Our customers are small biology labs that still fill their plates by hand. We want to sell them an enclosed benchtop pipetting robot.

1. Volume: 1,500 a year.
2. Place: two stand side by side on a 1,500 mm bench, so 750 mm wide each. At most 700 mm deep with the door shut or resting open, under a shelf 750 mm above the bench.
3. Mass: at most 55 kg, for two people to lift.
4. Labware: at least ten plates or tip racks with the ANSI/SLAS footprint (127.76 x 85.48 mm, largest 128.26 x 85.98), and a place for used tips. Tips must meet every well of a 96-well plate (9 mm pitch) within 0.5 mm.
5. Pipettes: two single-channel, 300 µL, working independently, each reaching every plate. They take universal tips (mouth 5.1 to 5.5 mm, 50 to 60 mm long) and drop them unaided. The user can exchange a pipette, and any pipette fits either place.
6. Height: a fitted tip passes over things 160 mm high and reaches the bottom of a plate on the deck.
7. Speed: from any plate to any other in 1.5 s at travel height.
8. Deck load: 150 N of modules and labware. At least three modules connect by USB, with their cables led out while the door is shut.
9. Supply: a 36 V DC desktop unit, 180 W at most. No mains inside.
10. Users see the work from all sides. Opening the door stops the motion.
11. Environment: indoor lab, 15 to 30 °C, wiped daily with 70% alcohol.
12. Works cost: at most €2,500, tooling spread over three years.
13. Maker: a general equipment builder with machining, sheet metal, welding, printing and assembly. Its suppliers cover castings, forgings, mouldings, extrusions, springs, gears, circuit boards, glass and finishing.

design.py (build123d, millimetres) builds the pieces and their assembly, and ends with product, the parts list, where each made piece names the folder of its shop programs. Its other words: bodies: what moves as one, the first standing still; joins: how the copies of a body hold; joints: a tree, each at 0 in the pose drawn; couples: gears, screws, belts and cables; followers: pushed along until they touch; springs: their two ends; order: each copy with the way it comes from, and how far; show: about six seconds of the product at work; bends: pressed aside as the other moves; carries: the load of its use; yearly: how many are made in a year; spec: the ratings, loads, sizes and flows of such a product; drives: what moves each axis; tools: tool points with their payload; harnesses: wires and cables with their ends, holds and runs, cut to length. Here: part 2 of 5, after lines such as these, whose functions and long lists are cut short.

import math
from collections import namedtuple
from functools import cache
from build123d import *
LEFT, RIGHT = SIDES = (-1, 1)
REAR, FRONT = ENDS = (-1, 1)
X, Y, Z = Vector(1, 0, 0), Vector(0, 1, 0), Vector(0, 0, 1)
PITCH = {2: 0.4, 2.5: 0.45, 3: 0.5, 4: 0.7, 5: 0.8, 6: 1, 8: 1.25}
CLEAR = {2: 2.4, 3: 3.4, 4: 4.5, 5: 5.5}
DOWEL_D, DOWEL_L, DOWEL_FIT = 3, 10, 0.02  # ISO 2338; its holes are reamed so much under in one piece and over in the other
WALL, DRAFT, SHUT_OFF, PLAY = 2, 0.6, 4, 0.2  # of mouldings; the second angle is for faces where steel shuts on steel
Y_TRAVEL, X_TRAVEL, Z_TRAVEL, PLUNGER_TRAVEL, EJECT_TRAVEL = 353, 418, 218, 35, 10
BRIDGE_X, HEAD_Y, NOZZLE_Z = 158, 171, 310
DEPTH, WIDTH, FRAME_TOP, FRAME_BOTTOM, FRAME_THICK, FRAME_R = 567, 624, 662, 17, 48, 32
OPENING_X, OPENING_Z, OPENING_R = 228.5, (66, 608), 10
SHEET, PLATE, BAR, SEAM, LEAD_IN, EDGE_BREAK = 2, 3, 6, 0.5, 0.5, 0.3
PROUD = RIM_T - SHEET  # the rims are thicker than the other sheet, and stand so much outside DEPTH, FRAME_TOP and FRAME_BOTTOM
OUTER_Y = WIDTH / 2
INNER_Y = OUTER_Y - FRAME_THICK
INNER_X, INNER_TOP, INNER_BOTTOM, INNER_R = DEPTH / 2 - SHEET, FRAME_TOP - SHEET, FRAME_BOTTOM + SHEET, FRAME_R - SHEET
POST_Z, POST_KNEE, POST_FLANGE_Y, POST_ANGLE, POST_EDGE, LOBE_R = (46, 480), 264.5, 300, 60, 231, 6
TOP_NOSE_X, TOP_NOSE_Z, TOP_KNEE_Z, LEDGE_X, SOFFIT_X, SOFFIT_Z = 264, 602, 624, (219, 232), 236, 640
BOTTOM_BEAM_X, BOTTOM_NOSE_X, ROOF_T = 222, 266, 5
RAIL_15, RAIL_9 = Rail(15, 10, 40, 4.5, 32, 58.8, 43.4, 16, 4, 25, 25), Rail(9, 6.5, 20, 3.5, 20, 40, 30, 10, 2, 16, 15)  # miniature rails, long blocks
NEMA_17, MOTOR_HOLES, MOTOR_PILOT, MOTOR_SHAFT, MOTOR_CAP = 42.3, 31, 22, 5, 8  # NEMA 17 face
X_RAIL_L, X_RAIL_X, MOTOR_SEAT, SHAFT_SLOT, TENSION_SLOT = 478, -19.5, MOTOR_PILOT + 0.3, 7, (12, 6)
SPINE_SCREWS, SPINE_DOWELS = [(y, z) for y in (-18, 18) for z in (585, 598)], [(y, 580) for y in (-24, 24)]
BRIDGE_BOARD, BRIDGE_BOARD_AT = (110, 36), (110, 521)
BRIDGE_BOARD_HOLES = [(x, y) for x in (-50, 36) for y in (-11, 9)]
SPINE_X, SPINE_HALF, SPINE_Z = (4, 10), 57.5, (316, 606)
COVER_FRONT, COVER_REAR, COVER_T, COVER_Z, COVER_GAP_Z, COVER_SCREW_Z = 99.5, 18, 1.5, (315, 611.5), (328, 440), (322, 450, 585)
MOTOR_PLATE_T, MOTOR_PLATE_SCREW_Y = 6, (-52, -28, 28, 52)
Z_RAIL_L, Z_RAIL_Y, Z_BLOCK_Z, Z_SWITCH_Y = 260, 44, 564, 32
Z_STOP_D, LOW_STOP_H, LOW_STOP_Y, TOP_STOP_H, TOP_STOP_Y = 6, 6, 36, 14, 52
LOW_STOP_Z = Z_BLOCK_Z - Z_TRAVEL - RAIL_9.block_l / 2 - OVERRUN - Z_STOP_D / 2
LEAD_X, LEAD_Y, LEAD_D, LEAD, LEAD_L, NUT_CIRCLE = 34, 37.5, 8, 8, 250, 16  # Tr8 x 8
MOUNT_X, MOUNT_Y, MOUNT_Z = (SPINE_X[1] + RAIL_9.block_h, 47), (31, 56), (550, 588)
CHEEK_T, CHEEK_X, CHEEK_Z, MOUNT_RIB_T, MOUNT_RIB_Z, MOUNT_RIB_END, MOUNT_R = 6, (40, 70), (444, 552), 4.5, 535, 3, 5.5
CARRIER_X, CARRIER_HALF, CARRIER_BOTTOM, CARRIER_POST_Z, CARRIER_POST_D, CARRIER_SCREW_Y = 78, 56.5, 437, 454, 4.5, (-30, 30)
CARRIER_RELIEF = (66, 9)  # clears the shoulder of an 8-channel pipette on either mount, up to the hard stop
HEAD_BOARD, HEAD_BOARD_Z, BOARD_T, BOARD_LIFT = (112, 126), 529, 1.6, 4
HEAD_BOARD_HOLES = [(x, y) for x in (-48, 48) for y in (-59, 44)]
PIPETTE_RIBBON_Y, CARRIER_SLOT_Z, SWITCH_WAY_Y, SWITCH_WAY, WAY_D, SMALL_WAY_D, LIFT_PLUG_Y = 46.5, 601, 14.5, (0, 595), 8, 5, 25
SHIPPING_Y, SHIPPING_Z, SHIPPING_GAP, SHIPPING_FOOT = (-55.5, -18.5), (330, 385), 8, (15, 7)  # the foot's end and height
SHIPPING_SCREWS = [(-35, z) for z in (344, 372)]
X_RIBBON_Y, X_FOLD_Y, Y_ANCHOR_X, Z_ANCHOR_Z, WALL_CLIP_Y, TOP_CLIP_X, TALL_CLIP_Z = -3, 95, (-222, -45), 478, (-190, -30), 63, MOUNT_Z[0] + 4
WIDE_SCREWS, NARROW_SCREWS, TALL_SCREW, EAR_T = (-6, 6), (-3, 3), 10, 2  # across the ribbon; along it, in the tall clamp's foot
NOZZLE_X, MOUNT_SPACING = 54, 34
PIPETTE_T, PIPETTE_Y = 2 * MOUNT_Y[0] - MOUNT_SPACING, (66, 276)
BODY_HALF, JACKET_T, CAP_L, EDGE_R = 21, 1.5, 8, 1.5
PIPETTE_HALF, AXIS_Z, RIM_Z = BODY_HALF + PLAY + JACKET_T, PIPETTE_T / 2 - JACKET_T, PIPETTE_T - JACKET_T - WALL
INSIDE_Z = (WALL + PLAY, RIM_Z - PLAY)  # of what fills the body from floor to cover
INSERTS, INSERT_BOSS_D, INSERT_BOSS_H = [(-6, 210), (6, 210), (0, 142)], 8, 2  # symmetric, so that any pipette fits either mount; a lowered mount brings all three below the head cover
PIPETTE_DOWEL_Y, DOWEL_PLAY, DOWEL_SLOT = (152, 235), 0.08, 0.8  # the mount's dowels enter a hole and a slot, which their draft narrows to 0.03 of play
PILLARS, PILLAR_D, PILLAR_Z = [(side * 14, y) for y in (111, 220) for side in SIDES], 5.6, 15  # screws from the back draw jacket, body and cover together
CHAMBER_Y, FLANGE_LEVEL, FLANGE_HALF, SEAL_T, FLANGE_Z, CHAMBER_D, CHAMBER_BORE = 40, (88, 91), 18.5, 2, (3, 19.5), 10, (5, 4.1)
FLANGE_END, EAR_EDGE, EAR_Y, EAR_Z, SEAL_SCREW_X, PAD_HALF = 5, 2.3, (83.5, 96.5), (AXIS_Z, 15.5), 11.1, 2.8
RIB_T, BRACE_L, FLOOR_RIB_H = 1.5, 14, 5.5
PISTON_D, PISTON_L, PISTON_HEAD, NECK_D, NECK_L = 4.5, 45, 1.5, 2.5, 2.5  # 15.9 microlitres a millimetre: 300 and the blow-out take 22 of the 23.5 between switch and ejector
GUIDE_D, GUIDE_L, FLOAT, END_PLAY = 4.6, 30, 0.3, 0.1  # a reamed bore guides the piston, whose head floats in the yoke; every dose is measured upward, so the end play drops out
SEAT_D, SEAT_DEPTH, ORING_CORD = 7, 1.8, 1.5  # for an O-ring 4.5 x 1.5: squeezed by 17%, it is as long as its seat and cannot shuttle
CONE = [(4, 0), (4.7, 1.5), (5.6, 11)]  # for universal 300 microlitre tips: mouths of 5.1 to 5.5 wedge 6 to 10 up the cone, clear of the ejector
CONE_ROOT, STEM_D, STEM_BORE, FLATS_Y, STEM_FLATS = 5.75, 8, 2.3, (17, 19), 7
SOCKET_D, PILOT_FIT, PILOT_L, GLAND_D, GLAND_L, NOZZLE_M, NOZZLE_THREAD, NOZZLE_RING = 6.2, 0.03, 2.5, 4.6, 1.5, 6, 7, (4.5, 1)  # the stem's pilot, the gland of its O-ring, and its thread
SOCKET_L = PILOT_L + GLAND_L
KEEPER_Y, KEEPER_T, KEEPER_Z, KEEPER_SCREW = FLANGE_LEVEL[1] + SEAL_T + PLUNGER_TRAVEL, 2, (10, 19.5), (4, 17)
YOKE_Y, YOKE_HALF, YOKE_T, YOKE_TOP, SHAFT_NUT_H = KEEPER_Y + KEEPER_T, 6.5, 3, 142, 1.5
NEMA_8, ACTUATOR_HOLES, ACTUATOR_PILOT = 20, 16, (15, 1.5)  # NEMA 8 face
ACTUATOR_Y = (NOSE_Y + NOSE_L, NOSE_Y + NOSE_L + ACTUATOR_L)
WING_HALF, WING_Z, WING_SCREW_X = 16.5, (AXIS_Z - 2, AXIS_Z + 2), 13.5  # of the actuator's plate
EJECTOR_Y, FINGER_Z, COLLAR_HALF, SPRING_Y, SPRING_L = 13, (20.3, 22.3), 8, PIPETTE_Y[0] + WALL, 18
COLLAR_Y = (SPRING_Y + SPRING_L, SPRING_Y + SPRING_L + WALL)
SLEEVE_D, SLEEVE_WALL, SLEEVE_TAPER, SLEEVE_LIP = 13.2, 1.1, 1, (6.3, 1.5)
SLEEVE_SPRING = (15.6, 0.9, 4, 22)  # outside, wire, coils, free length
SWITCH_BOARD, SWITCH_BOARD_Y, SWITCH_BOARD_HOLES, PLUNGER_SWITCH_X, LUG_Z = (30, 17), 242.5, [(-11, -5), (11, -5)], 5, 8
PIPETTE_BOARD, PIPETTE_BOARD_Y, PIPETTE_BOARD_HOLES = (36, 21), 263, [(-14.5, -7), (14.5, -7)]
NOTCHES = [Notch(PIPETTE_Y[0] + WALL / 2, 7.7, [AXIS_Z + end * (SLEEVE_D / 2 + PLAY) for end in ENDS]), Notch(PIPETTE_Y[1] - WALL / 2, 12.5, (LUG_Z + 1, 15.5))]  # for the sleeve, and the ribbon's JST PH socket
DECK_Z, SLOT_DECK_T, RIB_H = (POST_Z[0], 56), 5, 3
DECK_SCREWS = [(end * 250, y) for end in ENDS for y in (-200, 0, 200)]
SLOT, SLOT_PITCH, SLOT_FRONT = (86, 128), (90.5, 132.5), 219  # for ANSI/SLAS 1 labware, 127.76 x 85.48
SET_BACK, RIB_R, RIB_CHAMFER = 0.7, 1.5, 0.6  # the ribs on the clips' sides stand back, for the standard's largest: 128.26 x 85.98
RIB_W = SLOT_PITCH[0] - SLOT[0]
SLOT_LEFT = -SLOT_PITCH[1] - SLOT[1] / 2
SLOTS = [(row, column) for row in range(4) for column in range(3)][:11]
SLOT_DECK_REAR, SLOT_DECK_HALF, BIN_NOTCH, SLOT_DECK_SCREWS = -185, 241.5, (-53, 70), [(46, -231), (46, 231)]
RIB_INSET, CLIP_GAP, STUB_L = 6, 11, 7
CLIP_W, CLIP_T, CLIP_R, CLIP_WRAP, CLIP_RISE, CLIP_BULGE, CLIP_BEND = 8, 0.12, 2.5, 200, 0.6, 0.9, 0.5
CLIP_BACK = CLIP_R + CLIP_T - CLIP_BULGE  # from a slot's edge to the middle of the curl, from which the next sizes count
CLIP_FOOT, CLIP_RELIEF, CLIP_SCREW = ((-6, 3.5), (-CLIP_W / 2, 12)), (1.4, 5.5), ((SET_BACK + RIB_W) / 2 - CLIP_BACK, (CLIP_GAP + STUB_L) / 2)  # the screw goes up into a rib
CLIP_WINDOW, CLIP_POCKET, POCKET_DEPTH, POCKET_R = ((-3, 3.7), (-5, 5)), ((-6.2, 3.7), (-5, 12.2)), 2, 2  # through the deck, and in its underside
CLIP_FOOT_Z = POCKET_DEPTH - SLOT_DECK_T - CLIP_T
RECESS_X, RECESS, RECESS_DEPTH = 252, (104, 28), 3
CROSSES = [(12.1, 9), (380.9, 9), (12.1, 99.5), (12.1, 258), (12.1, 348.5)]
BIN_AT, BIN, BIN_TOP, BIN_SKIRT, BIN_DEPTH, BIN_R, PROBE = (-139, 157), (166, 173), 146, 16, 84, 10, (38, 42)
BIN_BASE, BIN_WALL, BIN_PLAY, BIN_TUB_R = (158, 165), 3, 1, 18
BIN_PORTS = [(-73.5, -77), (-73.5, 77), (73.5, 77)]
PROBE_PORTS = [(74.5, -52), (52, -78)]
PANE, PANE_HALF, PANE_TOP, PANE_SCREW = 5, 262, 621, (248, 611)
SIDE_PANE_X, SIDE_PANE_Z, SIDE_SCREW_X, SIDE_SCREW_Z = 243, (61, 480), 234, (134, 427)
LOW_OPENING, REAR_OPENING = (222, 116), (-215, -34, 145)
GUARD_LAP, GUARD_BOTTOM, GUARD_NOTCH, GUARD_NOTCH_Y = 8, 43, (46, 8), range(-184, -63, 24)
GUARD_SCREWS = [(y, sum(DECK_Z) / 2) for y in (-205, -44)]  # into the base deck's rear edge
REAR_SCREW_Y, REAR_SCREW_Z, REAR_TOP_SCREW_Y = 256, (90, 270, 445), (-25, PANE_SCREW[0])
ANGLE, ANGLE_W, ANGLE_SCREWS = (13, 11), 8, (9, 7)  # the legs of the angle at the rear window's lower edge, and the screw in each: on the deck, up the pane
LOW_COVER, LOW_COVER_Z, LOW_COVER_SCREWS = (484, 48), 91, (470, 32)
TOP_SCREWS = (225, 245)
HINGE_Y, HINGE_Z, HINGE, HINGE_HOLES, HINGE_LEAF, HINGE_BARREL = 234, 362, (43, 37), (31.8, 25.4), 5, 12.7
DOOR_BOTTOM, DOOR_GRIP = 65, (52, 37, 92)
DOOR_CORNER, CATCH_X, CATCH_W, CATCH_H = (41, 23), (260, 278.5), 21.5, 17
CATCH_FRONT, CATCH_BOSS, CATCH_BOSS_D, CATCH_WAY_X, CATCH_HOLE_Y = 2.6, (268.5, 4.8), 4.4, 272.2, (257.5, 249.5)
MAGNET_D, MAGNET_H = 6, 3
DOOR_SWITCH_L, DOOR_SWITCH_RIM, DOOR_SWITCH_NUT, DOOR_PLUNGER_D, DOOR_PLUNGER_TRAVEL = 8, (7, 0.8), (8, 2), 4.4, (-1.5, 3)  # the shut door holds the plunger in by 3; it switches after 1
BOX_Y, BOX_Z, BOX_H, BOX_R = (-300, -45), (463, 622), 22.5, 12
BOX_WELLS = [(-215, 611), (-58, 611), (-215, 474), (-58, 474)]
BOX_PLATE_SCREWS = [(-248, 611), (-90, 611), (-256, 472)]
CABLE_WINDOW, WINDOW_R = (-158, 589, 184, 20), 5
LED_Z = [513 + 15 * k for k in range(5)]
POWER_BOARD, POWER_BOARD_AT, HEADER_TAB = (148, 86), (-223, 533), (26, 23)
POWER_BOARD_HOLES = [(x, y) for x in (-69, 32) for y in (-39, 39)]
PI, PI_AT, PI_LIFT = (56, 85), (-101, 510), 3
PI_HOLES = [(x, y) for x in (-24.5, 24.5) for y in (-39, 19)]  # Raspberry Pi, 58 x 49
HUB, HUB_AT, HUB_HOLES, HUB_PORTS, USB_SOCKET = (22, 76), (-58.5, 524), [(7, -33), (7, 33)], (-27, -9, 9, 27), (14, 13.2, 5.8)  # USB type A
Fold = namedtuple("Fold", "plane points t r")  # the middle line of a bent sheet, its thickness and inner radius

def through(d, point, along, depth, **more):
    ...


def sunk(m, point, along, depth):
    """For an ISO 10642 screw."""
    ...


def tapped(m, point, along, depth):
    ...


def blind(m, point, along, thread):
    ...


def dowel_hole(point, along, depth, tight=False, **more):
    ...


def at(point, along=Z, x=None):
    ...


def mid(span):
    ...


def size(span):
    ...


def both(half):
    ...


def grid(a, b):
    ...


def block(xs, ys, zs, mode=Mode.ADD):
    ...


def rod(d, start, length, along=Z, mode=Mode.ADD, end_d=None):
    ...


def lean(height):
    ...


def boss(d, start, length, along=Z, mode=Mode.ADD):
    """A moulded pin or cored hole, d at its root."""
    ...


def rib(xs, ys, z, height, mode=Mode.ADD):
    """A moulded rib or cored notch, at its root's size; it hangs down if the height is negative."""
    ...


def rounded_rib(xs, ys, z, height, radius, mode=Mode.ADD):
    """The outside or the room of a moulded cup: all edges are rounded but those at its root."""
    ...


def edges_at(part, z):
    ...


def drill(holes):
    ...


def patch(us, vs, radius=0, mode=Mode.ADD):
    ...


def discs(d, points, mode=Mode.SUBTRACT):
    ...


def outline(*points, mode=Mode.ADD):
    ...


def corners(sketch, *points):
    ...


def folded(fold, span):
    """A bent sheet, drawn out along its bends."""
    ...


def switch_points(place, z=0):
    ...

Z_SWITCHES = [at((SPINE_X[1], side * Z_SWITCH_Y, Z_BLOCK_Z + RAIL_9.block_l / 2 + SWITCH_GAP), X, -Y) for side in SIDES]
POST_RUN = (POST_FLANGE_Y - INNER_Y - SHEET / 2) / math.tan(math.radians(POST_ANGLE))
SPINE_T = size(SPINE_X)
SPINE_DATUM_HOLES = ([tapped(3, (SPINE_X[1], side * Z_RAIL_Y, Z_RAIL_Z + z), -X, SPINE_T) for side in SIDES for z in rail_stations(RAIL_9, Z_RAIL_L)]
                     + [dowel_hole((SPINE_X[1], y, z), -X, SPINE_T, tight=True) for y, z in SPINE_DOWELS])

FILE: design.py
SPINE_HOLES = (SPINE_DATUM_HOLES
               + [tapped(3, (SPINE_X[1], side * LOW_STOP_Y, LOW_STOP_Z), -X, SPINE_T) for side in SIDES]
               + [tapped(4, (SPINE_X[1], y, z), -X, SPINE_T) for y, z in SPINE_SCREWS]
               + [tapped(3, (SPINE_X[1], y, z), -X, SPINE_T) for y, z in SHIPPING_SCREWS]
               + [through(CLEAR[3], (SPINE_X[1], 0, CARRIER_POST_Z), -X, SPINE_T), through(SMALL_WAY_D, (SPINE_X[1], *SWITCH_WAY), -X, SPINE_T)]
               + [tapped(2, point, -X, SPINE_T) for place in Z_SWITCHES for point in switch_points(place)]
               + [blind(3, (mid(SPINE_X), y, SPINE_Z[1]), -Z, 7) for y in MOTOR_PLATE_SCREW_Y]
               + [blind(3, (mid(SPINE_X), side * SPINE_HALF, z), Y * -side, 7) for side in SIDES for z in COVER_SCREW_Z])


def make_spine():
    with BuildPart() as spine:
        block(SPINE_X, both(SPINE_HALF), SPINE_Z)
        drill(SPINE_HOLES)
    return spine.part


MOTOR_PLATE_Z = SPINE_Z[1] + MOTOR_PLATE_T
MOTOR_PLATE_HOLES = ([through(CLEAR[3], (LEAD_X + x, side * LEAD_Y + y, MOTOR_PLATE_Z), -Z, MOTOR_PLATE_T) for side in SIDES for x, y in grid(MOTOR_HOLES, MOTOR_HOLES)]
                     + [through(CLEAR[3], (mid(SPINE_X), y, MOTOR_PLATE_Z), -Z, MOTOR_PLATE_T) for y in MOTOR_PLATE_SCREW_Y]
                     + [tapped(2, (TOP_CLIP_X, X_RIBBON_Y + y, MOTOR_PLATE_Z), -Z, MOTOR_PLATE_T) for y in WIDE_SCREWS]
                     + [blind(3, (CARRIER_X, y, MOTOR_PLATE_Z - MOTOR_PLATE_T / 2), -X, 7) for y in CARRIER_SCREW_Y])


def make_motor_plate():
    with BuildPart() as plate:
        with BuildSketch(Plane.XY.offset(SPINE_Z[1])):
            patch((SPINE_X[0] - 1, CARRIER_X), both(SPINE_HALF - 0.5), 2)
            discs(MOTOR_SEAT, [(LEAD_X, side * LEAD_Y) for side in SIDES])
        extrude(amount=MOTOR_PLATE_T)
        drill(MOTOR_PLATE_HOLES)
    return plate.part


MOUNT_FLOOR = 5.5  # under the heads of the rail block's screws


def mount_holes(side):
    face, out = side * MOUNT_Y[0], Y * side
    holes = [through(LEAD_D + 2.8, (LEAD_X, side * LEAD_Y, MOUNT_Z[1]), -Z, size(MOUNT_Z) + MOUNT_R)]  # wide, so that the nut can be centred on its screw
    for z, y in grid(RAIL_9.along, RAIL_9.across):
        holes += [through(CLEAR[3], (MOUNT_X[0], side * Z_RAIL_Y + y, Z_BLOCK_Z + z), X, MOUNT_FLOOR)]
    holes += [blind(3, (LEAD_X + x, side * LEAD_Y, MOUNT_Z[1]), -Z, 8) for x in both(NUT_CIRCLE / 2)] + [blind(3, (LEAD_X, side * TOP_STOP_Y, MOUNT_Z[1]), -Z, 7.5)]
    holes += [blind(3, (MOUNT_X[1], side * PIPETTE_RIBBON_Y, TALL_CLIP_Z + TALL_SCREW), -X, 7)]
    holes += [dowel_hole((NOZZLE_X, face, NOZZLE_Z + y), out, CHEEK_T, tight=True) for y in PIPETTE_DOWEL_Y]
    return holes + [through(CLEAR[3], (NOZZLE_X + x, face, NOZZLE_Z + y), out, CHEEK_T) for x, y in INSERTS]


MOUNT_RIB_X = (CHEEK_X[0], CHEEK_X[0] + MOUNT_RIB_T)
MOUNT_RIB_SLOPE = [(MOUNT_Y[1], MOUNT_RIB_Z), (MOUNT_Y[0] + CHEEK_T + MOUNT_RIB_END, CHEEK_Z[0])]


def mount_plan(with_cheek):
    """The block and the rib below it, from the side."""
    (rear, front), (low, high) = MOUNT_X, MOUNT_Z
    fore = [(CHEEK_X[1], CHEEK_Z[0]), (CHEEK_X[1], CHEEK_Z[1]), (front, CHEEK_Z[1])] if with_cheek else [(MOUNT_RIB_X[1], CHEEK_Z[0]), (MOUNT_RIB_X[1], MOUNT_RIB_Z + MOUNT_R), (front, low)]
    with BuildSketch() as plan:
        outline((front, high), (rear, high), (rear, low), (CHEEK_X[0], low), (CHEEK_X[0], CHEEK_Z[0]), *fore)
        fillet(corners(plan, (CHEEK_X[0], low), *(fore if with_cheek else fore[1:2])), MOUNT_R)
    return plan.sketch_local


def mount(side):
    """A block round the lead screw, with a ribbed cheek for the pipette's two dowels and three screws."""
    with BuildPart() as slide:
        for with_cheek, height in ((True, CHEEK_T), (False, size(MOUNT_Y))):
            with BuildSketch(Plane.XZ.offset(-side * MOUNT_Y[0])):
                add(mount_plan(with_cheek))
            extrude(amount=height, dir=Y * side)
        with BuildSketch(Plane.YZ.offset(MOUNT_RIB_X[0])):
            outline(*[(side * y, z) for y, z in (*MOUNT_RIB_SLOPE, (MOUNT_Y[1], CHEEK_Z[0]))])
        extrude(amount=MOUNT_RIB_T, mode=Mode.SUBTRACT)
        for z, y in grid(RAIL_9.along, RAIL_9.across):
            rod(6, (MOUNT_X[0] + MOUNT_FLOOR, side * Z_RAIL_Y + y, Z_BLOCK_Z + z), size(MOUNT_X), X, Mode.SUBTRACT)
        for x, y in INSERTS:
            rod(INSERT_BOSS_D + 2 * FLOAT, (NOZZLE_X + x, side * MOUNT_Y[0], NOZZLE_Z + y), INSERT_BOSS_H, Y * side, Mode.SUBTRACT)
        drill(mount_holes(side))
    return slide.part


def make_left_mount():
    return mount(LEFT)


def make_right_mount():
    return mount(RIGHT)


HEAD_BOARD_PLACE = at((CARRIER_X + SHEET + BOARD_LIFT, 0, HEAD_BOARD_Z), X, Y)
BOARD_CARRIER_HOLES = [through(4.2, (CARRIER_X + SHEET, y, HEAD_BOARD_Z + z), -X, SHEET) for y, z in HEAD_BOARD_HOLES]
BOARD_CARRIER_HOLES += [tapped(2, (CARRIER_X, side * PIPETTE_RIBBON_Y + y, Z_ANCHOR_Z), X, SHEET) for side in SIDES for y in NARROW_SCREWS]


def make_board_carrier():
    with BuildPart() as carrier:
        with BuildSketch(Plane.YZ.offset(CARRIER_X)):
            patch(both(CARRIER_HALF), (CARRIER_BOTTOM, MOTOR_PLATE_Z + 1.5), 3)
            patch(both(CARRIER_RELIEF[0] / 2), [CARRIER_BOTTOM + z for z in both(CARRIER_RELIEF[1])], 3, Mode.SUBTRACT)
            discs(CLEAR[3], [(0, CARRIER_POST_Z), *((y, MOTOR_PLATE_Z - MOTOR_PLATE_T / 2) for y in CARRIER_SCREW_Y)])
            discs(WAY_D, [(SWITCH_WAY_Y, CARRIER_SLOT_Z - 1)])
            with Locations(*[(side * PIPETTE_RIBBON_Y, CARRIER_SLOT_Z) for side in SIDES]):
                RectangleRounded(15.5, 6, 1, mode=Mode.SUBTRACT)
        extrude(amount=SHEET)
        drill(BOARD_CARRIER_HOLES)
    return carrier.part


COVER_HALF, COVER_EDGE = SPINE_HALF + COVER_T / 2, SPINE_X[0] - 0.5
HEAD_COVER_FOLD = Fold(Plane.XY, [(COVER_EDGE, -COVER_HALF), (COVER_FRONT - COVER_T / 2, -COVER_HALF), (COVER_FRONT - COVER_T / 2, COVER_HALF), (COVER_EDGE, COVER_HALF)], COVER_T, COVER_T)


def make_head_cover():
    with BuildPart() as cover:
        folded(HEAD_COVER_FOLD, COVER_Z)
        fillet(cover.edges().filter_by(Axis.Y).group_by(Axis.X)[0], 5)
        with BuildSketch(Plane.XZ):
            patch((-COVER_REAR, COVER_REAR), COVER_GAP_Z, 3)
            discs(CLEAR[3], [(mid(SPINE_X), z) for z in COVER_SCREW_Z], Mode.ADD)
        extrude(amount=SPINE_HALF + COVER_T, both=True, mode=Mode.SUBTRACT)
    return cover.part


SHIPPING_X, SHIPPING_FOOT_Y = SPINE_X[0] - SHIPPING_GAP - SHEET / 2, -SPINE_HALF - SEAM - SHEET / 2
SHIPPING_FOLD = Fold(Plane.XY, [(SHIPPING_FOOT[0], SHIPPING_FOOT_Y), (SHIPPING_X, SHIPPING_FOOT_Y), (SHIPPING_X, SHIPPING_Y[1])], SHEET, SHEET)


def make_shipping_bracket():
    """An upright with a foot that reaches forward. While the robot is in use it is parked on two spacers behind the head, clear of all that moves."""
    with BuildPart() as bracket:
        folded(SHIPPING_FOLD, SHIPPING_Z)
        block(both(SHIPPING_FOOT[0]), (SHIPPING_FOOT_Y - SHEET, SHIPPING_Y[0]), (SHIPPING_Z[0] + SHIPPING_FOOT[1], SHIPPING_Z[1]), Mode.SUBTRACT)
        edges = bracket.edges().filter_by(Axis.X)
        fillet({*edges.group_by(Axis.Y)[-1], *edges.group_by(Axis.Z)[-1]}, 4)
        drill([through(CLEAR[3], (SHIPPING_X + SHEET / 2, y, z), -X, SHEET) for y, z in SHIPPING_SCREWS])
    return bracket.part


# ---- Pipettes: two alike, each with a single channel of 300 microlitres

EAR_X, SEAL_SCREWS = FLANGE_HALF - EAR_EDGE, both(SEAL_SCREW_X)
EAR_THICK = {y: size(EAR_Z) - 2 * lean(min(abs(y - face) for face in FLANGE_LEVEL)) for y in EAR_Y}
EAR_HOLES = [through(CLEAR[2], (x, y, mid(EAR_Z) + t / 2), -Z, t) for y, t in EAR_THICK.items() for x in both(EAR_X)]  # through the drafted ears by which the chamber is screwed to the body
BOARD_SCREWS = [(x, y + SWITCH_BOARD_Y) for x, y in SWITCH_BOARD_HOLES] + [(x, y + PIPETTE_BOARD_Y) for x, y in PIPETTE_BOARD_HOLES]
WING_HOLES = [through(CLEAR[2], (x, ACTUATOR_Y[0] - BAR / 2, WING_Z[1]), -Z, size(WING_Z)) for x in both(WING_SCREW_X)]
ACTUATOR_THREADS = [tapped(2, (x, ACTUATOR_Y[0], AXIS_Z + z), Y, 2.5) for x, z in grid(ACTUATOR_HOLES, ACTUATOR_HOLES)]
ACTUATOR_PLATE_HOLES = WING_HOLES + [through(2.2, h.at, -Y, BAR) for h in ACTUATOR_THREADS]


def make_actuator_plate():
    """Screwed to the actuator's NEMA 8 face."""
    half = AXIS_Z - INSIDE_Z[0]
    with BuildPart() as plate:
        with BuildSketch(Plane.XZ.offset(-ACTUATOR_Y[0])) as face:
            patch(both(half), (AXIS_Z - half, AXIS_Z + half))
            patch(both(WING_HALF), WING_Z)
            fillet(face.vertices(), 0.6)
            discs(ACTUATOR_PILOT[0] + PLAY, [(0, AXIS_Z)])
        extrude(amount=BAR)
        drill(ACTUATOR_PLATE_HOLES)
    return plate.part


JACKET_X = PIPETTE_HALF - JACKET_T / 2
JACKET_FOLD = Fold(Plane.XZ, [(-JACKET_X, RIM_Z - SEAM), (-JACKET_X, -JACKET_T / 2), (JACKET_X, -JACKET_T / 2), (JACKET_X, RIM_Z - SEAM)], JACKET_T, JACKET_T)
JACKET_HOLES = [sunk(2, (x, y, -JACKET_T), Z, JACKET_T) for x, y in PILLARS]


def make_pipette_jacket():
    """The metal back and sides, from the body's end cap to its top."""
    with BuildPart() as jacket:
        folded(JACKET_FOLD, (-PIPETTE_Y[1], -PIPETTE_Y[0] - CAP_L - FLOAT))
        with BuildSketch():
            discs(INSERT_BOSS_D + 1, INSERTS, Mode.ADD)
            discs(DOWEL_D + 1.5, [(0, y) for y in PIPETTE_DOWEL_Y], Mode.ADD)
        extrude(amount=-JACKET_T, mode=Mode.SUBTRACT)
        drill(JACKET_HOLES)
    return jacket.part


def body_notches():
    with BuildPart() as notches:
        for notch in NOTCHES:
            with BuildSketch(Plane.XY.offset(RIM_Z)):
                patch(both(notch.half), [notch.y + y for y in both(1.5 * WALL)])
            extrude(amount=notch.opening[0] - RIM_Z, taper=SHUT_OFF)
    return notches.part

def make_single_body():
    """A tray that carries the works. Its square lower end is a cap that stands flush with the jacket."""
    (bottom, top), cap_depth = PIPETTE_Y, RIM_Z + JACKET_T
    with BuildPart() as tray:
        rounded_rib(both(PIPETTE_HALF), (bottom, top), RIM_Z, -cap_depth, 1.5 * WALL)
        rib(both(2 * PIPETTE_HALF), (0, bottom + CAP_L), RIM_Z, -cap_depth, Mode.INTERSECT)
        rounded_rib(both(BODY_HALF), (bottom + WALL, top), RIM_Z, -RIM_Z, WALL)
        rounded_rib(both(PIPETTE_HALF - WALL), (bottom + WALL, bottom + CAP_L - WALL), RIM_Z, WALL - cap_depth, WALL / 2, Mode.SUBTRACT)
        rounded_rib(both(BODY_HALF - WALL), (bottom + 1.5 * WALL, top - WALL), RIM_Z, WALL - RIM_Z, WALL / 2, Mode.SUBTRACT)
        add(body_notches(), mode=Mode.SUBTRACT)
        thrust = ACTUATOR_Y[0] - lean(WING_Z[0] - WALL)
        for side, wing in zip(SIDES, WING_HOLES):
            by_wall, by_motor = (side * (EAR_X - 2.2), side * (FLANGE_HALF + 1)), (side * (NEMA_8 / 2 + 1), side * (BODY_HALF - 1))
            # braced shoulders: one takes the force of pressing tips on, the other the actuator's thrust
            for xs, x, y, high in ((by_wall, EAR_X, FLANGE_LEVEL[1], AXIS_Z - PLAY), (by_motor, WING_SCREW_X, thrust, WING_Z[1])):
                rib(xs, (y, y + RIB_T), WALL, high - WALL)
                rib([side * x + u for u in both(RIB_T / 2)], (y + 1, y + BRACE_L), WALL, high - WALL)
            rib(by_motor, [INSERTS[0][1] + v for v in both(RIB_T / 2)], WALL, AXIS_Z - WALL)  # these and the cross ribs tie the inserts to the walls
            rib(both(BODY_HALF - 1), [INSERTS[2][1] + side * INSERT_BOSS_D / 2 + v for v in both(RIB_T / 2)], WALL, FLOOR_RIB_H)
            seat = wing.at - Z * wing.depth
            boss(4.8, (seat.X, seat.Y, WALL), seat.Z - WALL)
            boss(1.8, seat, seat.Z - WALL, -Z, Mode.SUBTRACT)
            for h in EAR_HOLES[side > 0::2]:
                seat = h.at - Z * h.depth
                rib(by_wall, [seat.Y + v for v in both(EAR_EDGE)], WALL, seat.Z - WALL)
                boss(1.8, seat, seat.Z - WALL, -Z, Mode.SUBTRACT)
        for x, y in PILLARS:
            boss(PILLAR_D, (x, y, WALL), PILLAR_Z - WALL)
            rib((x, math.copysign(BODY_HALF - 1, x)), [y + v for v in both(RIB_T / 2)], WALL, PILLAR_Z - WALL)
            boss(CLEAR[2] + 0.4, (x, y, 0), PILLAR_Z, Z, Mode.SUBTRACT)
        for x, y in BOARD_SCREWS:
            boss(4.6, (x, y, WALL), LUG_Z - WALL)
            boss(1.8, (x, y, LUG_Z), LUG_Z - WALL, -Z, Mode.SUBTRACT)
        for x, y in INSERTS:
            boss(INSERT_BOSS_D, (x, y, 0), JACKET_T + INSERT_BOSS_H, -Z)
            rod(4, (x, y, WALL), WALL + JACKET_T + INSERT_BOSS_H, -Z, Mode.SUBTRACT)
        deep = DOWEL_L - CHEEK_T - JACKET_T + SEAM
        for y, stretch in zip(PIPETTE_DOWEL_Y, (0, DOWEL_SLOT)):
            boss(6.4 + stretch, (0, y, WALL), deep + RIB_T - WALL)
            with BuildSketch(), Locations((0, y)):
                if stretch:
                    SlotCenterToCenter(stretch, DOWEL_D + DOWEL_PLAY, rotation=90)
                else:
                    Circle((DOWEL_D + DOWEL_PLAY) / 2)
            extrude(amount=deep, taper=DRAFT, mode=Mode.SUBTRACT)
    return tray.part


def make_single_cover():
    """A plain face with rounded edges. Its bosses take M2 inserts, and its tongues close the body's notches."""
    with BuildPart() as lid:
        with BuildSketch(Plane.XY.offset(RIM_Z)):
            patch(both(PIPETTE_HALF), PIPETTE_Y, 1.5 * WALL)
        extrude(amount=WALL, taper=2)
        fillet(edges_at(lid, RIM_Z + WALL), EDGE_R)
        for x, y in PILLARS:
            boss(PILLAR_D, (x, y, RIM_Z), RIM_Z - PILLAR_Z, -Z)
            boss(CLEAR[2], (x, y, PILLAR_Z), RIM_Z - PILLAR_Z, Z, Mode.SUBTRACT)
            rod(3, (x, y, PILLAR_Z), 4, Z, Mode.SUBTRACT)
        for notch in NOTCHES:
            for depth in (0, RIM_Z - notch.opening[1]):
                with BuildSketch(Plane.XY.offset(RIM_Z - depth)):
                    patch(both(notch.half - PLAY - depth * math.tan(math.radians(SHUT_OFF))), [notch.y + y for y in both(WALL / 2 - 0.1 - lean(depth))])
            loft()
    return lid.part


def chamber_moulding():
    """The ends of its flange bear on the body's shoulders; the ejector passes between them."""
    (low, high), half = FLANGE_LEVEL, FLANGE_HALF

    def from_flange(xs, zs, end):
        face = low if end < low else high
        with BuildSketch(Plane.XZ.offset(-face)) as root:
            patch(xs, zs)
        extrude(root.sketch, amount=face - end, taper=DRAFT)

    with BuildPart() as chamber:
        block(both(half), FLANGE_LEVEL, FLANGE_Z)
        for side in SIDES:
            block((side * (half - FLANGE_END), side * half), FLANGE_LEVEL, (FLANGE_Z[0], INSIDE_Z[1]))
            from_flange((side * (half - 7), side * half), EAR_Z, EAR_Y[0] - 3.5)
            from_flange((side * (half - FLANGE_END + PLAY), side * half), EAR_Z, EAR_Y[1] + 3.5)
        for x in SEAL_SCREWS:
            from_flange((x - PAD_HALF, x + PAD_HALF), (AXIS_Z - PAD_HALF, AXIS_Z + PAD_HALF), low - 4)
            boss(1.8, (x, high, AXIS_Z), 5.5, -Y, Mode.SUBTRACT)
        boss(CHAMBER_D, (0, low, AXIS_Z), low - CHAMBER_Y, -Y)
        rod(CHAMBER_BORE[0], (0, CHAMBER_Y, AXIS_Z), high - CHAMBER_Y, Y, Mode.SUBTRACT, CHAMBER_BORE[1])
        rod(SEAT_D - 2 * PLAY, (0, high, AXIS_Z), SEAT_DEPTH - PLAY, -Y, Mode.SUBTRACT)
    return chamber.part


STEM_SOCKET = [blind(NOZZLE_M, (0, CHAMBER_Y, AXIS_Z), Y, SOCKET_L + NOZZLE_THREAD + 1), through(SOCKET_D, (0, CHAMBER_Y, AXIS_Z), Y, SOCKET_L, sink=SOCKET_D + 0.6, blind=True, ream=True)]


def make_single_chamber():
    """The seal's seat is cut in one set-up with the bore that guides the piston."""
    with BuildPart() as chamber:
        add(chamber_moulding())
        drill([through(d, (0, FLANGE_LEVEL[1], AXIS_Z), -Y, depth) for d, depth in ((SEAT_D, SEAT_DEPTH), (GUIDE_D, GUIDE_L))])
        drill(STEM_SOCKET)
        drill([h._replace(at=h.at + Z * 0.1, depth=h.depth + 0.2) for h in EAR_HOLES])
    return chamber.part


def make_single_seal_plate():
    top = FLANGE_LEVEL[1] + SEAL_T
    with BuildPart() as plate:
        block(both(FLANGE_HALF - FLANGE_END), (FLANGE_LEVEL[1], top), FLANGE_Z)
        drill([through(PISTON_D + 2 * FLOAT, (0, top, AXIS_Z), -Y, SEAL_T), *(through(CLEAR[2], (x, top, AXIS_Z), -Y, SEAL_T) for x in SEAL_SCREWS)])
    return plate.part


YOKE_THREAD, PISTON_POCKET = blind(3, (0, YOKE_TOP, AXIS_Z), -Y, 6.5), through(PISTON_D + 2 * FLOAT, (0, YOKE_Y, AXIS_Z), Y, PISTON_HEAD + END_PLAY)
KEEPER_HOLES = [tapped(2, (x, YOKE_Y, KEEPER_SCREW[1]), -Y, KEEPER_T) for x in both(KEEPER_SCREW[0])]


def make_single_yoke():
    """It pushes the ejector, and slides between floor and cover."""
    with BuildPart() as crosshead:
        block(both(YOKE_HALF), (YOKE_Y, YOKE_Y + YOKE_T), INSIDE_Z)
        boss(6.6, (0, YOKE_Y + YOKE_T, AXIS_Z), YOKE_TOP - YOKE_Y - YOKE_T, Y)
        drill([YOKE_THREAD, PISTON_POCKET, *(through(CLEAR[2], h.at, Y, YOKE_T) for h in KEEPER_HOLES)])
    return crosshead.part


def make_single_keeper():
    """A fork round the piston's neck, which lifts it by its head."""
    with BuildPart() as fork:
        with BuildSketch(Plane.XZ.offset(-YOKE_Y)):
            patch(both(YOKE_HALF), KEEPER_Z, 0.5)
            with Locations((0, KEEPER_Z[0])):
                SlotCenterToCenter(2 * (AXIS_Z - KEEPER_Z[0]), NECK_D + 2 * FLOAT, rotation=90, mode=Mode.SUBTRACT)
        extrude(amount=KEEPER_T)
        drill(KEEPER_HOLES)
    return fork.part


def make_single_ejector():
    """A sleeve round the stem, with a lip that meets the tip, a collar over the spring and a finger up to the yoke."""
    (under, over), bore, (lip_d, lip_t) = COLLAR_Y, SLEEVE_D - 2 * SLEEVE_WALL, SLEEVE_LIP
    narrowing = 2 * (under - EJECTOR_Y) * math.tan(math.radians(SLEEVE_TAPER))
    with BuildPart() as sleeve:
        block(both(COLLAR_HALF), COLLAR_Y, (AXIS_Z - COLLAR_HALF, FINGER_Z[1]))
        rod(SLEEVE_D, (0, under, AXIS_Z), under - EJECTOR_Y, -Y, end_d=SLEEVE_D - narrowing)
        fillet(sleeve.edges().sort_by(Axis.Y)[0], SLEEVE_WALL)
        rod(bore, (0, over, AXIS_Z), over - EJECTOR_Y - lip_t, -Y, Mode.SUBTRACT, bore - narrowing)
        rod(lip_d, (0, EJECTOR_Y, AXIS_Z), lip_t, Y, Mode.SUBTRACT)
        with BuildSketch(Plane.XZ.offset(-over)):
            patch(both(4), FINGER_Z)
        extrude(amount=over - (YOKE_Y - PLUNGER_TRAVEL + EJECT_TRAVEL), taper=DRAFT)
    return sleeve.part


def turned(profile):
    """A round piece about z, from diameters and heights."""
    with BuildPart() as piece:
        with BuildSketch(Plane.XZ):
            outline(*[(d / 2, z) for d, z in profile])
        revolve(axis=Axis.Z)
    return piece.part


NOZZLE_END = [*CONE, (CONE_ROOT, FLATS_Y[0]), (STEM_D, FLATS_Y[0])]
SPIGOT_L = SOCKET_L + NOZZLE_THREAD
SPIGOT = [(STEM_D, 0), (SOCKET_D - PILOT_FIT, 0), (SOCKET_D - PILOT_FIT, PILOT_L), (GLAND_D, PILOT_L), (GLAND_D, SOCKET_L), (NOZZLE_M, SOCKET_L), (NOZZLE_M, SPIGOT_L - LEAD_IN), (NOZZLE_M - 2 * LEAD_IN, SPIGOT_L)]


def make_stem():
    """Screwed into the chamber up to its shoulder, by two flats."""
    with BuildPart() as stem:
        add(turned([(STEM_BORE, 0), *NOZZLE_END, *[(d, CHAMBER_Y + z) for d, z in SPIGOT], (STEM_BORE, CHAMBER_Y + SPIGOT_L)]))
        for side in SIDES:
            block(both(STEM_D), (side * STEM_FLATS / 2, side * STEM_D), FLATS_Y, Mode.SUBTRACT)
    return stem.part


PISTON_PROFILE = [(PISTON_D - 0.4, 0), (PISTON_D, 0.6), (PISTON_D, PISTON_L - 0.6), (PISTON_D - 0.4, PISTON_L)]


def make_piston():
    with BuildPart() as piston:
        add(turned([(0, 0), *PISTON_PROFILE, (0, PISTON_L)]))
        with Locations((0, 0, PISTON_L - PISTON_HEAD)):
            add(make_ring(NECK_D, PISTON_D + 1, -NECK_L), mode=Mode.SUBTRACT)
    return piston.part


def make_sleeve_spring():
    outside, wire = SLEEVE_SPRING[:2]
    return turned([(outside - 2 * wire, 0), (outside, 0), (outside, SPRING_L), (outside - 2 * wire, SPRING_L)])


# ---- Decks and bin

BASE_DECK_HOLES = ([blind(4, (x, y, DECK_Z[0]), Z, 6) for x, y in DECK_SCREWS] + [tapped(4, (x, y, DECK_Z[1]), -Z, size(DECK_Z)) for x, y in SLOT_DECK_SCREWS]
                   + [through(CLEAR[4], (BIN_AT[0] + x, BIN_AT[1] + y, DECK_Z[1]), -Z, size(DECK_Z)) for x, y in BIN_PORTS + PROBE_PORTS] + [tapped(3, (ANGLE_SCREWS[0] - INNER_X, 0, DECK_Z[1]), -Z, size(DECK_Z))]
                   + [blind(4, (SEAM - INNER_X, y, z), X, 10) for y, z in GUARD_SCREWS])


def make_base_deck():
    quarter = [(POST_KNEE - 1.5, INNER_Y - 0.5), (POST_KNEE - POST_RUN - 1.5, POST_FLANGE_Y - 1.5), (OPENING_X + 2, POST_FLANGE_Y - 1.5), (OPENING_X + 2, OUTER_Y - PLATE - 0.5)]
    half = [(BOTTOM_NOSE_X - 0.3, INNER_Y - 0.5), *quarter, *[(-x, y) for x, y in quarter[::-1]], (SEAM - INNER_X, INNER_Y - 0.5)]
    with BuildPart() as deck:
        with BuildSketch(Plane.XY.offset(DECK_Z[0])):
            outline(*half, *[(x, -y) for x, y in half[::-1]])
        extrude(amount=size(DECK_Z))
        drill(BASE_DECK_HOLES)
    return deck.part


def deck_ribs():
    """The ribs as (xs, ys), and the places of the clips. Each slot has a clip in its front rib and in its right rib, which push labware to the rear left."""
    ribs, places = [], []
    for row, column in SLOTS:
        front, left = SLOT_FRONT - row * SLOT_PITCH[0], SLOT_LEFT + column * SLOT_PITCH[1]
        rear, right = front - SLOT[0], left + SLOT[1]
        x, y = front - RIB_INSET - STUB_L, right - RIB_INSET - STUB_L
        ribs += [((front + SET_BACK, front + RIB_W), ys) for ys in ((left + RIB_INSET, y - CLIP_GAP), (y, y + STUB_L))]
        ribs += [(xs, (right + SET_BACK, right + RIB_W)) for xs in ((rear + RIB_INSET, x - CLIP_GAP), (x, x + STUB_L))]
        places += [at((front + CLIP_BACK, y - CLIP_GAP / 2), Z, X), at((x - CLIP_GAP / 2, right + CLIP_BACK), Z, Y)]
        if column == 0:
            ribs.append(((rear + RIB_INSET, front - RIB_INSET), (left - RIB_W, left)))
        if (row + 1, column) not in SLOTS:
            ribs.append(((rear - RIB_W, rear), (left + RIB_INSET, right - RIB_INSET)))
    return ribs, places


DECK_RIBS, CLIP_PLACES = deck_ribs()
CLIP_THREADS = [blind(2, (place * Pos(*CLIP_SCREW, POCKET_DEPTH)).position, Z, 3.5) for place in CLIP_PLACES]
SLOT_DECK_HOLES = [sunk(4, (x, y, SLOT_DECK_T), -Z, SLOT_DECK_T) for x, y in SLOT_DECK_SCREWS]
CROSS_POINTS, CROSS_L, CROSS_W, CROSS_DEPTH = [(SLOT_FRONT - back, SLOT_LEFT + across) for across, back in CROSSES], 7, 1, 0.3


def make_slot_deck():
    with BuildPart() as deck:
        with BuildSketch() as plan:
            patch((SLOT_DECK_REAR, INNER_X), both(SLOT_DECK_HALF))
            patch((SLOT_DECK_REAR, BIN_NOTCH[0]), (BIN_NOTCH[1], SLOT_DECK_HALF), mode=Mode.SUBTRACT)
            fillet(plan.vertices().sort_by_distance((*BIN_NOTCH, 0))[1:], 5)
            fillet(corners(plan, BIN_NOTCH), 12)
        extrude(amount=SLOT_DECK_T)
        with BuildSketch(Plane.XY.offset(SLOT_DECK_T)):
            for xs, ys in DECK_RIBS:
                patch(xs, ys, RIB_R)
        extrude(amount=RIB_H)
        chamfer(deck.edges().group_by(Axis.Z)[-1], RIB_CHAMFER)
        for opening, height in ((CLIP_POCKET, POCKET_DEPTH), (CLIP_WINDOW, SLOT_DECK_T)):
            with BuildSketch(), Locations(*CLIP_PLACES):
                patch(*opening, POCKET_R)
            extrude(amount=height, mode=Mode.SUBTRACT)
        with BuildSketch(Plane.XY.offset(SLOT_DECK_T)):
            with Locations((RECESS_X, 0)):
                SlotOverall(*RECESS, rotation=90)
        extrude(amount=-RECESS_DEPTH, mode=Mode.SUBTRACT)
        with BuildSketch(Plane.XY.offset(SLOT_DECK_T)):  # calibration crosses
            with Locations(*CROSS_POINTS):
                SlotOverall(CROSS_L, CROSS_W)
                SlotOverall(CROSS_L, CROSS_W, rotation=90)
        extrude(amount=-CROSS_DEPTH, mode=Mode.SUBTRACT)
        drill(SLOT_DECK_HOLES + CLIP_THREADS)
    return deck.part


def clip_blank(end):
    """The foot, and the strip from it as far as x = end: corners with their radii."""
    (toe, heel), (near, far), (relief_x, relief_y) = *CLIP_FOOT, CLIP_RELIEF
    return [(end, near, 0), (end, -near, 0), (relief_x, -near, 0.5), (relief_x, relief_y, 0.5), (heel, relief_y, 0.5), (heel, far, POCKET_R), (toe, far, POCKET_R), (toe, near, POCKET_R)]


def make_labware_clip():
    """Its foot is screwed into a pocket under the deck; the curl rises through a window, bulges into the slot and pushes labware with 2 to 3 N. Its crown stands only 0.2 over the ribs, which bear a misplaced plate."""
    leg, knee_x, knee_z = (CLIP_R, CLIP_R + CLIP_T), CLIP_R - CLIP_BEND, CLIP_FOOT_Z + CLIP_T + CLIP_BEND
    with BuildPart() as clip:
        with BuildSketch(Plane.XY.offset(CLIP_FOOT_Z)) as foot:
            outline(*[(x, y) for x, y, _ in clip_blank(knee_x)])
            for x, y, radius in clip_blank(knee_x)[2:]:
                fillet(corners(foot, (x, y)), radius)
            discs(CLEAR[2], [CLIP_SCREW])
        extrude(amount=CLIP_T)
        block(leg, both(CLIP_W / 2), (knee_z, CLIP_RISE))
        for x, z, angle, turn in ((0, CLIP_RISE, CLIP_WRAP, -Y), (knee_x, knee_z, 90, Y)):
            with BuildSketch(Plane.XY.offset(z)):
                patch(leg, both(CLIP_W / 2))
            revolve(axis=Axis((x, 0, z), turn), revolution_arc=angle)
    return clip.part


def bin_plan(inset, radius):
    """The bin's outline, notched at its front left corner."""
    x, y = BIN_BASE[0] / 2 - inset, BIN_BASE[1] / 2 - inset
    with BuildSketch() as plan:
        outline((-x, -y), (x - PROBE[0], -y), (x - PROBE[0], PROBE[1] - y), (x, PROBE[1] - y), (x, y), (-x, y))
        fillet(corners(plan, (-x, -y), (x, y), (-x, y)), radius)
        fillet(corners(plan, (x - PROBE[0], PROBE[1] - y)), 6 + inset)
        fillet(corners(plan, (x - PROBE[0], -y), (x, PROBE[1] - y)), min(radius, 1 + inset / 2))
    return plan.sketch_local


def bin_base_section():
    with BuildSketch() as section:
        add(bin_plan(0, 8))
        add(bin_plan(BIN_WALL, 5), mode=Mode.SUBTRACT)
        discs(8, BIN_PORTS, Mode.ADD)
        discs(4 - PITCH[4], BIN_PORTS)
    return section.sketch_local


def probe_cover_section():
    x, y = BIN_BASE[0] / 2, BIN_BASE[1] / 2
    with BuildSketch() as section:
        RectangleRounded(*BIN_BASE, 8)
        RectangleRounded(BIN_BASE[0] - 2 * BIN_WALL, BIN_BASE[1] - 2 * BIN_WALL, 5, mode=Mode.SUBTRACT)
        patch((x - PROBE[0] + SEAM, x), (-y, PROBE[1] - y - SEAM), mode=Mode.INTERSECT)
        discs(8, PROBE_PORTS, Mode.ADD)
        discs(4 - PITCH[4], PROBE_PORTS)
    return section.sketch_local


BIN_BASE_H = BIN_TOP - WALL - DECK_Z[1]
BIN_BASE_HOLES, PROBE_COVER_HOLES = ([tapped(4, (x, y, 0), Z, 12) for x, y in ports] for ports in (BIN_PORTS, PROBE_PORTS))


def make_bin_base():
    with BuildPart() as base:
        extrude(bin_base_section(), amount=BIN_BASE_H)
        drill(BIN_BASE_HOLES)
    return base.part


def make_probe_cover():
    # The room behind it, meant for a tip probe, is left empty
    with BuildPart() as cover:
        extrude(probe_cover_section(), amount=BIN_BASE_H)
        drill(PROBE_COVER_HOLES)
    return cover.part


def make_bin():
    """A tub that hangs in its base by a skirted rim; z = 0 is the rim's top."""
    with BuildPart() as tub:
        with BuildSketch(Plane.XY.offset(-BIN_SKIRT)):
            RectangleRounded(*BIN, BIN_R)
        extrude(amount=BIN_SKIRT, taper=1.5)
        fillet(tub.edges().group_by(Axis.Z)[-1], WALL)
        with BuildSketch(Plane.XY.offset(-BIN_SKIRT)):
            RectangleRounded(BIN[0] - 2 * WALL, BIN[1] - 2 * WALL, BIN_R - WALL)
        extrude(amount=BIN_SKIRT - WALL, taper=1.5, mode=Mode.SUBTRACT)
        extrude(Pos(0, 0, -WALL) * bin_plan(BIN_WALL + BIN_PLAY, BIN_TUB_R), amount=WALL - BIN_DEPTH, taper=1)
        extrude(bin_plan(BIN_WALL + BIN_PLAY + WALL, BIN_TUB_R - WALL), amount=WALL - BIN_DEPTH, taper=1, mode=Mode.SUBTRACT)
        fillet(tub.faces().sort_by(Axis.Z)[-1].inner_wires()[0].edges(), WALL)
        fillet(edges_at(tub, -WALL) + edges_at(tub, WALL - BIN_DEPTH), WALL / 4)
        fillet(edges_at(tub, -BIN_DEPTH), 1.5)
    return tub.part


# ---- Glazing. Upright panes lie in XY, with y for the height

def pane_holes(points):
    return [through(5, (x, y, PANE / 2), -Z, PANE) for x, y in points]


def pane(plan, holes):
    with BuildPart() as sheet:
        extrude(plan, amount=PANE / 2, both=True)
        if holes:
            drill(pane_holes(holes))
    return sheet.part


def hinge_points(leaf):
    return [(side * HINGE_Y + y, HINGE_Z + leaf * HINGE_HOLES[1] / 2) for side in SIDES for y in both(HINGE_HOLES[0] / 2)]


SIDE_WINDOW_SCREWS = [(end * SIDE_SCREW_X, z) for end in ENDS for z in SIDE_SCREW_Z]
REAR_WINDOW_SCREWS = [(side * REAR_SCREW_Y, z) for side in SIDES for z in REAR_SCREW_Z] + [(y, PANE_SCREW[1]) for y in REAR_TOP_SCREW_Y]
ANGLE_SCREW = [(0, DECK_Z[1] + ANGLE_SCREWS[1])]
FRONT_WINDOW_SCREWS = [(side * PANE_SCREW[0], PANE_SCREW[1]) for side in SIDES]
TOP_WINDOW_SCREWS = grid(2 * TOP_SCREWS[0], 2 * TOP_SCREWS[1])


def make_side_window():
    with BuildSketch() as plan:
        patch(both(SIDE_PANE_X), SIDE_PANE_Z, 3)
        patch(both(LOW_OPENING[0]), (0, LOW_OPENING[1]), 10, Mode.SUBTRACT)
    return pane(plan.sketch, SIDE_WINDOW_SCREWS)


def make_rear_window():
    with BuildSketch() as plan:
        patch(both(PANE_HALF + 1.5), (DECK_Z[1] - 4, PANE_TOP), 6)
        patch(REAR_OPENING[:2], (0, REAR_OPENING[2]), 12, Mode.SUBTRACT)
        patch((-OUTER_Y, BOX_Y[1] + 1), (BOX_Z[0] - 1, FRAME_TOP), BOX_R + 1, Mode.SUBTRACT)
    return pane(plan.sketch, REAR_WINDOW_SCREWS + ANGLE_SCREW)


WINDOW_ANGLE_FOLD = Fold(Plane.XZ, [(ANGLE[0], COVER_T / 2), (COVER_T / 2, COVER_T / 2), (COVER_T / 2, ANGLE[1])], COVER_T, COVER_T)
WINDOW_ANGLE_HOLES = [through(CLEAR[3], (ANGLE_SCREWS[0], 0, 0), Z, COVER_T), tapped(3, (0, 0, ANGLE_SCREWS[1]), X, COVER_T)]


def make_window_angle():
    """Holds the middle of the rear window's lower edge to the deck."""
    with BuildPart() as angle:
        folded(WINDOW_ANGLE_FOLD, both(ANGLE_W / 2))
        fillet(angle.edges().filter_by(Axis.Z).group_by(Axis.X)[-1] + angle.edges().filter_by(Axis.X).group_by(Axis.Z)[-1], 2)
        drill(WINDOW_ANGLE_HOLES)
    return angle.part


def make_front_window():
    with BuildSketch() as plan:
        patch(both(PANE_HALF), (HINGE_Z + 0.75, PANE_TOP), 6)
    return pane(plan.sketch, FRONT_WINDOW_SCREWS + hinge_points(1))


def make_top_window():
    with BuildSketch() as plan:
        patch(both(LEDGE_X[1] - 0.5), both(PANE_HALF + 1), 3)
    return pane(plan.sketch, TOP_WINDOW_SCREWS)


def make_door():
    wide, narrow, top = DOOR_GRIP
    grip = [(-wide, DOOR_BOTTOM), (wide, DOOR_BOTTOM), (narrow, top), (-narrow, top)]
    with BuildSketch() as plan:
        patch(both(PANE_HALF), (DOOR_BOTTOM, HINGE_Z - 0.75), 3)
        outline(*grip, mode=Mode.SUBTRACT)
        fillet(corners(plan, *grip), 8)
    return pane(plan.sketch, hinge_points(-1))


def make_low_cover():
    with BuildSketch() as plan:
        RectangleRounded(*LOW_COVER, 4)
    return pane(plan.sketch, grid(*LOW_COVER_SCREWS))


def make_cable_guard():
    """Closes the rear window's opening from outside, but for notches that drop over the modules' cables."""
    left, right, top = REAR_OPENING
    with BuildSketch() as plan:
        patch((left - GUARD_LAP, right + GUARD_LAP), (GUARD_BOTTOM, top + GUARD_LAP), 4)
        with Locations(*[(y, GUARD_BOTTOM) for y in GUARD_NOTCH_Y]):
            SlotOverall(*GUARD_NOTCH, rotation=90, mode=Mode.SUBTRACT)
    return pane(plan.sketch, GUARD_SCREWS)


def make_door_corner():
    """A shoe over the door's lower edge; z = 0 is its top."""
    width, height = DOOR_CORNER
    with BuildPart() as shoe:
        rib(both(PANE / 2 + WALL), both(width / 2), 0, -height)
        fillet(edges_at(shoe, -height).filter_by(Axis.Y), WALL)
        rounded_rib(both(PANE / 2 + lean(height - WALL)), both(width), 0, WALL - height, WALL / 2, Mode.SUBTRACT)
    return shoe.part


def make_strike():
    with BuildPart() as plate:
        with BuildSketch():
            RectangleRounded(18, 18, 2)
        extrude(amount=1)
    return plate.part


CATCH_BLOCK_HOLES = [through(MAGNET_D + 0.1, (CATCH_X[1], 0, INNER_Y - y), -X, 3.4) for y in CATCH_HOLE_Y]
CATCH_BLOCK_HOLES += [CATCH_BLOCK_HOLES[1]._replace(d=DOOR_SWITCH_RIM[0] + PLAY, depth=DOOR_SWITCH_RIM[1])]


def make_catch_block():
    """A low cup whose mouth, at z = 0, lies on the front post. In the left one a nut holds the door switch against its sunk rim."""
    x = CATCH_BOSS[0]
    with BuildPart() as cup:
        rounded_rib(CATCH_X, both(CATCH_H / 2), 0, CATCH_W, 2.5)
        rounded_rib((CATCH_X[0] + WALL, CATCH_X[1] - CATCH_FRONT), both(CATCH_H / 2 - WALL), 0, CATCH_W - WALL, WALL / 2, Mode.SUBTRACT)
        for side, y in zip(SIDES, both(CATCH_BOSS[1])):
            with BuildSketch(Plane.XY.offset(CATCH_W - WALL)):
                discs(CATCH_BOSS_D, [(x, y)], Mode.ADD)
                patch([x + u for u in both(CATCH_BOSS_D / 2)], (y, side * (CATCH_H - WALL) / 2))
            extrude(amount=WALL - CATCH_W, taper=DRAFT)
            boss(1.8, (x, y, 0), 8.5, Z, Mode.SUBTRACT)
        drill(CATCH_BLOCK_HOLES)
    return cup.part


# ---- Rear electronics. Plate and cover lie in XY: x towards the robot's left, y up, z rearward from the plate's face

BOX_PLACE = at((-DEPTH / 2, 0, 0), -X, -Y)
POWER_STANDOFFS = [(x - POWER_BOARD_AT[0], y + POWER_BOARD_AT[1]) for x, y in POWER_BOARD_HOLES]
PI_STANDOFFS = [(x - middle[0], y + middle[1]) for middle, holes in ((PI_AT, PI_HOLES), (HUB_AT, HUB_HOLES)) for x, y in holes]
ELECTRONICS_PLATE_HOLES = [through(4.2, (x, y, 0), -Z, SHEET) for x, y in POWER_STANDOFFS + PI_STANDOFFS] + [through(5.4, (-y, z, 0), -Z, SHEET) for y, z in BOX_WELLS[2:]]

ELECTRONICS_COVER_HOLES = [through(3, (-BOX_Y[0], z, BOARD_LIFT + BOARD_T + 1), -X, WALL + 0.5) for z in LED_Z]


def make_electronics_plate():
    with BuildPart() as plate:
        with BuildSketch():
            patch((-BOX_Y[1], INNER_Y - 0.5), BOX_Z, 3)
            discs(CLEAR[4], [(-y, z) for y, z in BOX_PLATE_SCREWS + BOX_WELLS[:2]])
            with Locations((-CABLE_WINDOW[0], CABLE_WINDOW[1])):
                RectangleRounded(*CABLE_WINDOW[2:], WINDOW_R, mode=Mode.SUBTRACT)
            patch((-BOX_Y[1], -BOX_Y[0]), BOX_Z, BOX_R, Mode.INTERSECT)
        extrude(amount=-SHEET)
        drill(ELECTRONICS_PLATE_HOLES)
    return plate.part


def box_outline(inset):
    with BuildSketch() as plan:
        patch((inset - BOX_Y[1], -BOX_Y[0] - inset), (BOX_Z[0] + inset, BOX_Z[1] - inset), BOX_R - inset)
    return plan.sketch


def port_notches():
    """In the cover's right wall, for the USB sockets of the deck modules."""
    with BuildPart() as notches:
        with BuildSketch():
            with Locations(*[(WALL / 2 - BOX_Y[1], HUB_AT[1] + y) for y in HUB_PORTS]):
                Rectangle(WALL + 3, USB_SOCKET[1] + 2.2)
        extrude(amount=PI_LIFT + PI_T + USB_SOCKET[2] + 0.5, taper=SHUT_OFF)
    return notches.part


def make_electronics_cover():
    with BuildPart() as cover:
        extrude(box_outline(0), amount=BOX_H, taper=1)
        fillet(cover.edges().group_by(Axis.Z)[-1], 2.5)
        extrude(box_outline(WALL), amount=BOX_H - WALL, taper=1, mode=Mode.SUBTRACT)
        fillet(edges_at(cover, BOX_H - WALL), WALL / 2)
        for y, z in BOX_WELLS:
            boss(13, (-y, z, BOX_H - WALL), BOX_H - WALL, -Z)
            boss(9.5, (-y, z, BOX_H), BOX_H - WALL, -Z, Mode.SUBTRACT)
            rod(CLEAR[4], (-y, z, 0), WALL, mode=Mode.SUBTRACT)
        with BuildSketch(Plane.XY.offset(BOX_H)):  # vents
            with Locations((-mid(BOX_Y), mid(BOX_Z))):
                with GridLocations(12, 80, 14, 2):
                    SlotOverall(28, 3, rotation=90)
        extrude(amount=-WALL, mode=Mode.SUBTRACT)
        add(port_notches(), mode=Mode.SUBTRACT)
        block((INNER_Y - SEAM, OUTER_Y), (0, FRAME_TOP), (-1, PROUD), Mode.SUBTRACT)  # steps over the rim
        drill(ELECTRONICS_COVER_HOLES)
    return cover.part


def board(sizes, holes, d):
    with BuildPart() as laminate:
        with BuildSketch():
            Rectangle(*sizes)
            discs(d, holes)
        extrude(amount=BOARD_T)
    return laminate.part


def make_power_board():
    (x, y), (width, height) = (-length / 2 for length in POWER_BOARD), HEADER_TAB
    with BuildPart() as laminate:
        add(board(POWER_BOARD, POWER_BOARD_HOLES, 3.2))
        block((x, x + width), (y - height, y), (0, BOARD_T))  # brings its header in line with the computer's
        fillet(laminate.edges().filter_by(Axis.Z).sort_by_distance((x + width, y, 0))[0], 2)
    return laminate.part


def make_bridge_board():
    return board(BRIDGE_BOARD, BRIDGE_BOARD_HOLES, 3.2)


def make_motion_board():
    return board(HEAD_BOARD, HEAD_BOARD_HOLES, 3.2)


def make_pipette_board():
    return board(PIPETTE_BOARD, PIPETTE_BOARD_HOLES, 2.4)


def make_switch_board():
    return board(SWITCH_BOARD, SWITCH_BOARD_HOLES, 2.4)


# ---- Bought parts

def hexagon(flats, z, height, mode=Mode.ADD):
    with BuildSketch(Plane.XY.offset(z)) as section:
        RegularPolygon(flats / 2, 6, major_radius=False)
    extrude(section.sketch, amount=height, mode=mode)


HEADS = {"ISO4762": {2: (3.8, 2, 1.5), 2.5: (4.5, 2.5, 2), 3: (5.5, 3, 2.5), 4: (7, 4, 3), 5: (8.5, 5, 4)}, "ISO7380": {3: (5.7, 1.65, 2), 4: (7.6, 2.2, 2.5), 5: (9.5, 2.75, 3)},
         "ISO7045": {2: (4, 1.6, 1.4)}, "ISO10642": {2: (4.48, 0, 1.3), 3: (6.72, 0, 2), 4: (8.96, 0, 2.5)}, "ISO4026": {3: (0, 0, 1.5)}, "TAPPING": {2.2: (4.2, 1.8, 1.4)}}  # head's diameter and height, key


@cache
def make_screw(name):
    standard, sizes = name.split()
    d, length = map(float, sizes.lstrip("M").split("x"))
    head, height, key = HEADS[standard][d]
    with BuildPart() as screw:
        rod(d, (0, 0, 0), length, -Z)
        chamfer(screw.edges().sort_by(Axis.Z)[0], 0.12 * d)
        if standard == "ISO10642":
            rod(head, (0, 0, 0), (head - d) / 2, -Z, end_d=d)
        elif head:
            rod(head, (0, 0, 0), height)
            fillet(screw.edges().sort_by(Axis.Z)[-1], height * (0.1 if standard == "ISO4762" else 0.8))
        hexagon(key, height, -0.6 * key, Mode.SUBTRACT)
    return screw.part


@cache
def make_ring(bore, outside, height):
    with BuildPart() as ring:
        rod(outside, (0, 0, 0), abs(height), Z * math.copysign(1, height))
        if bore:
            Hole(bore / 2)
    return ring.part
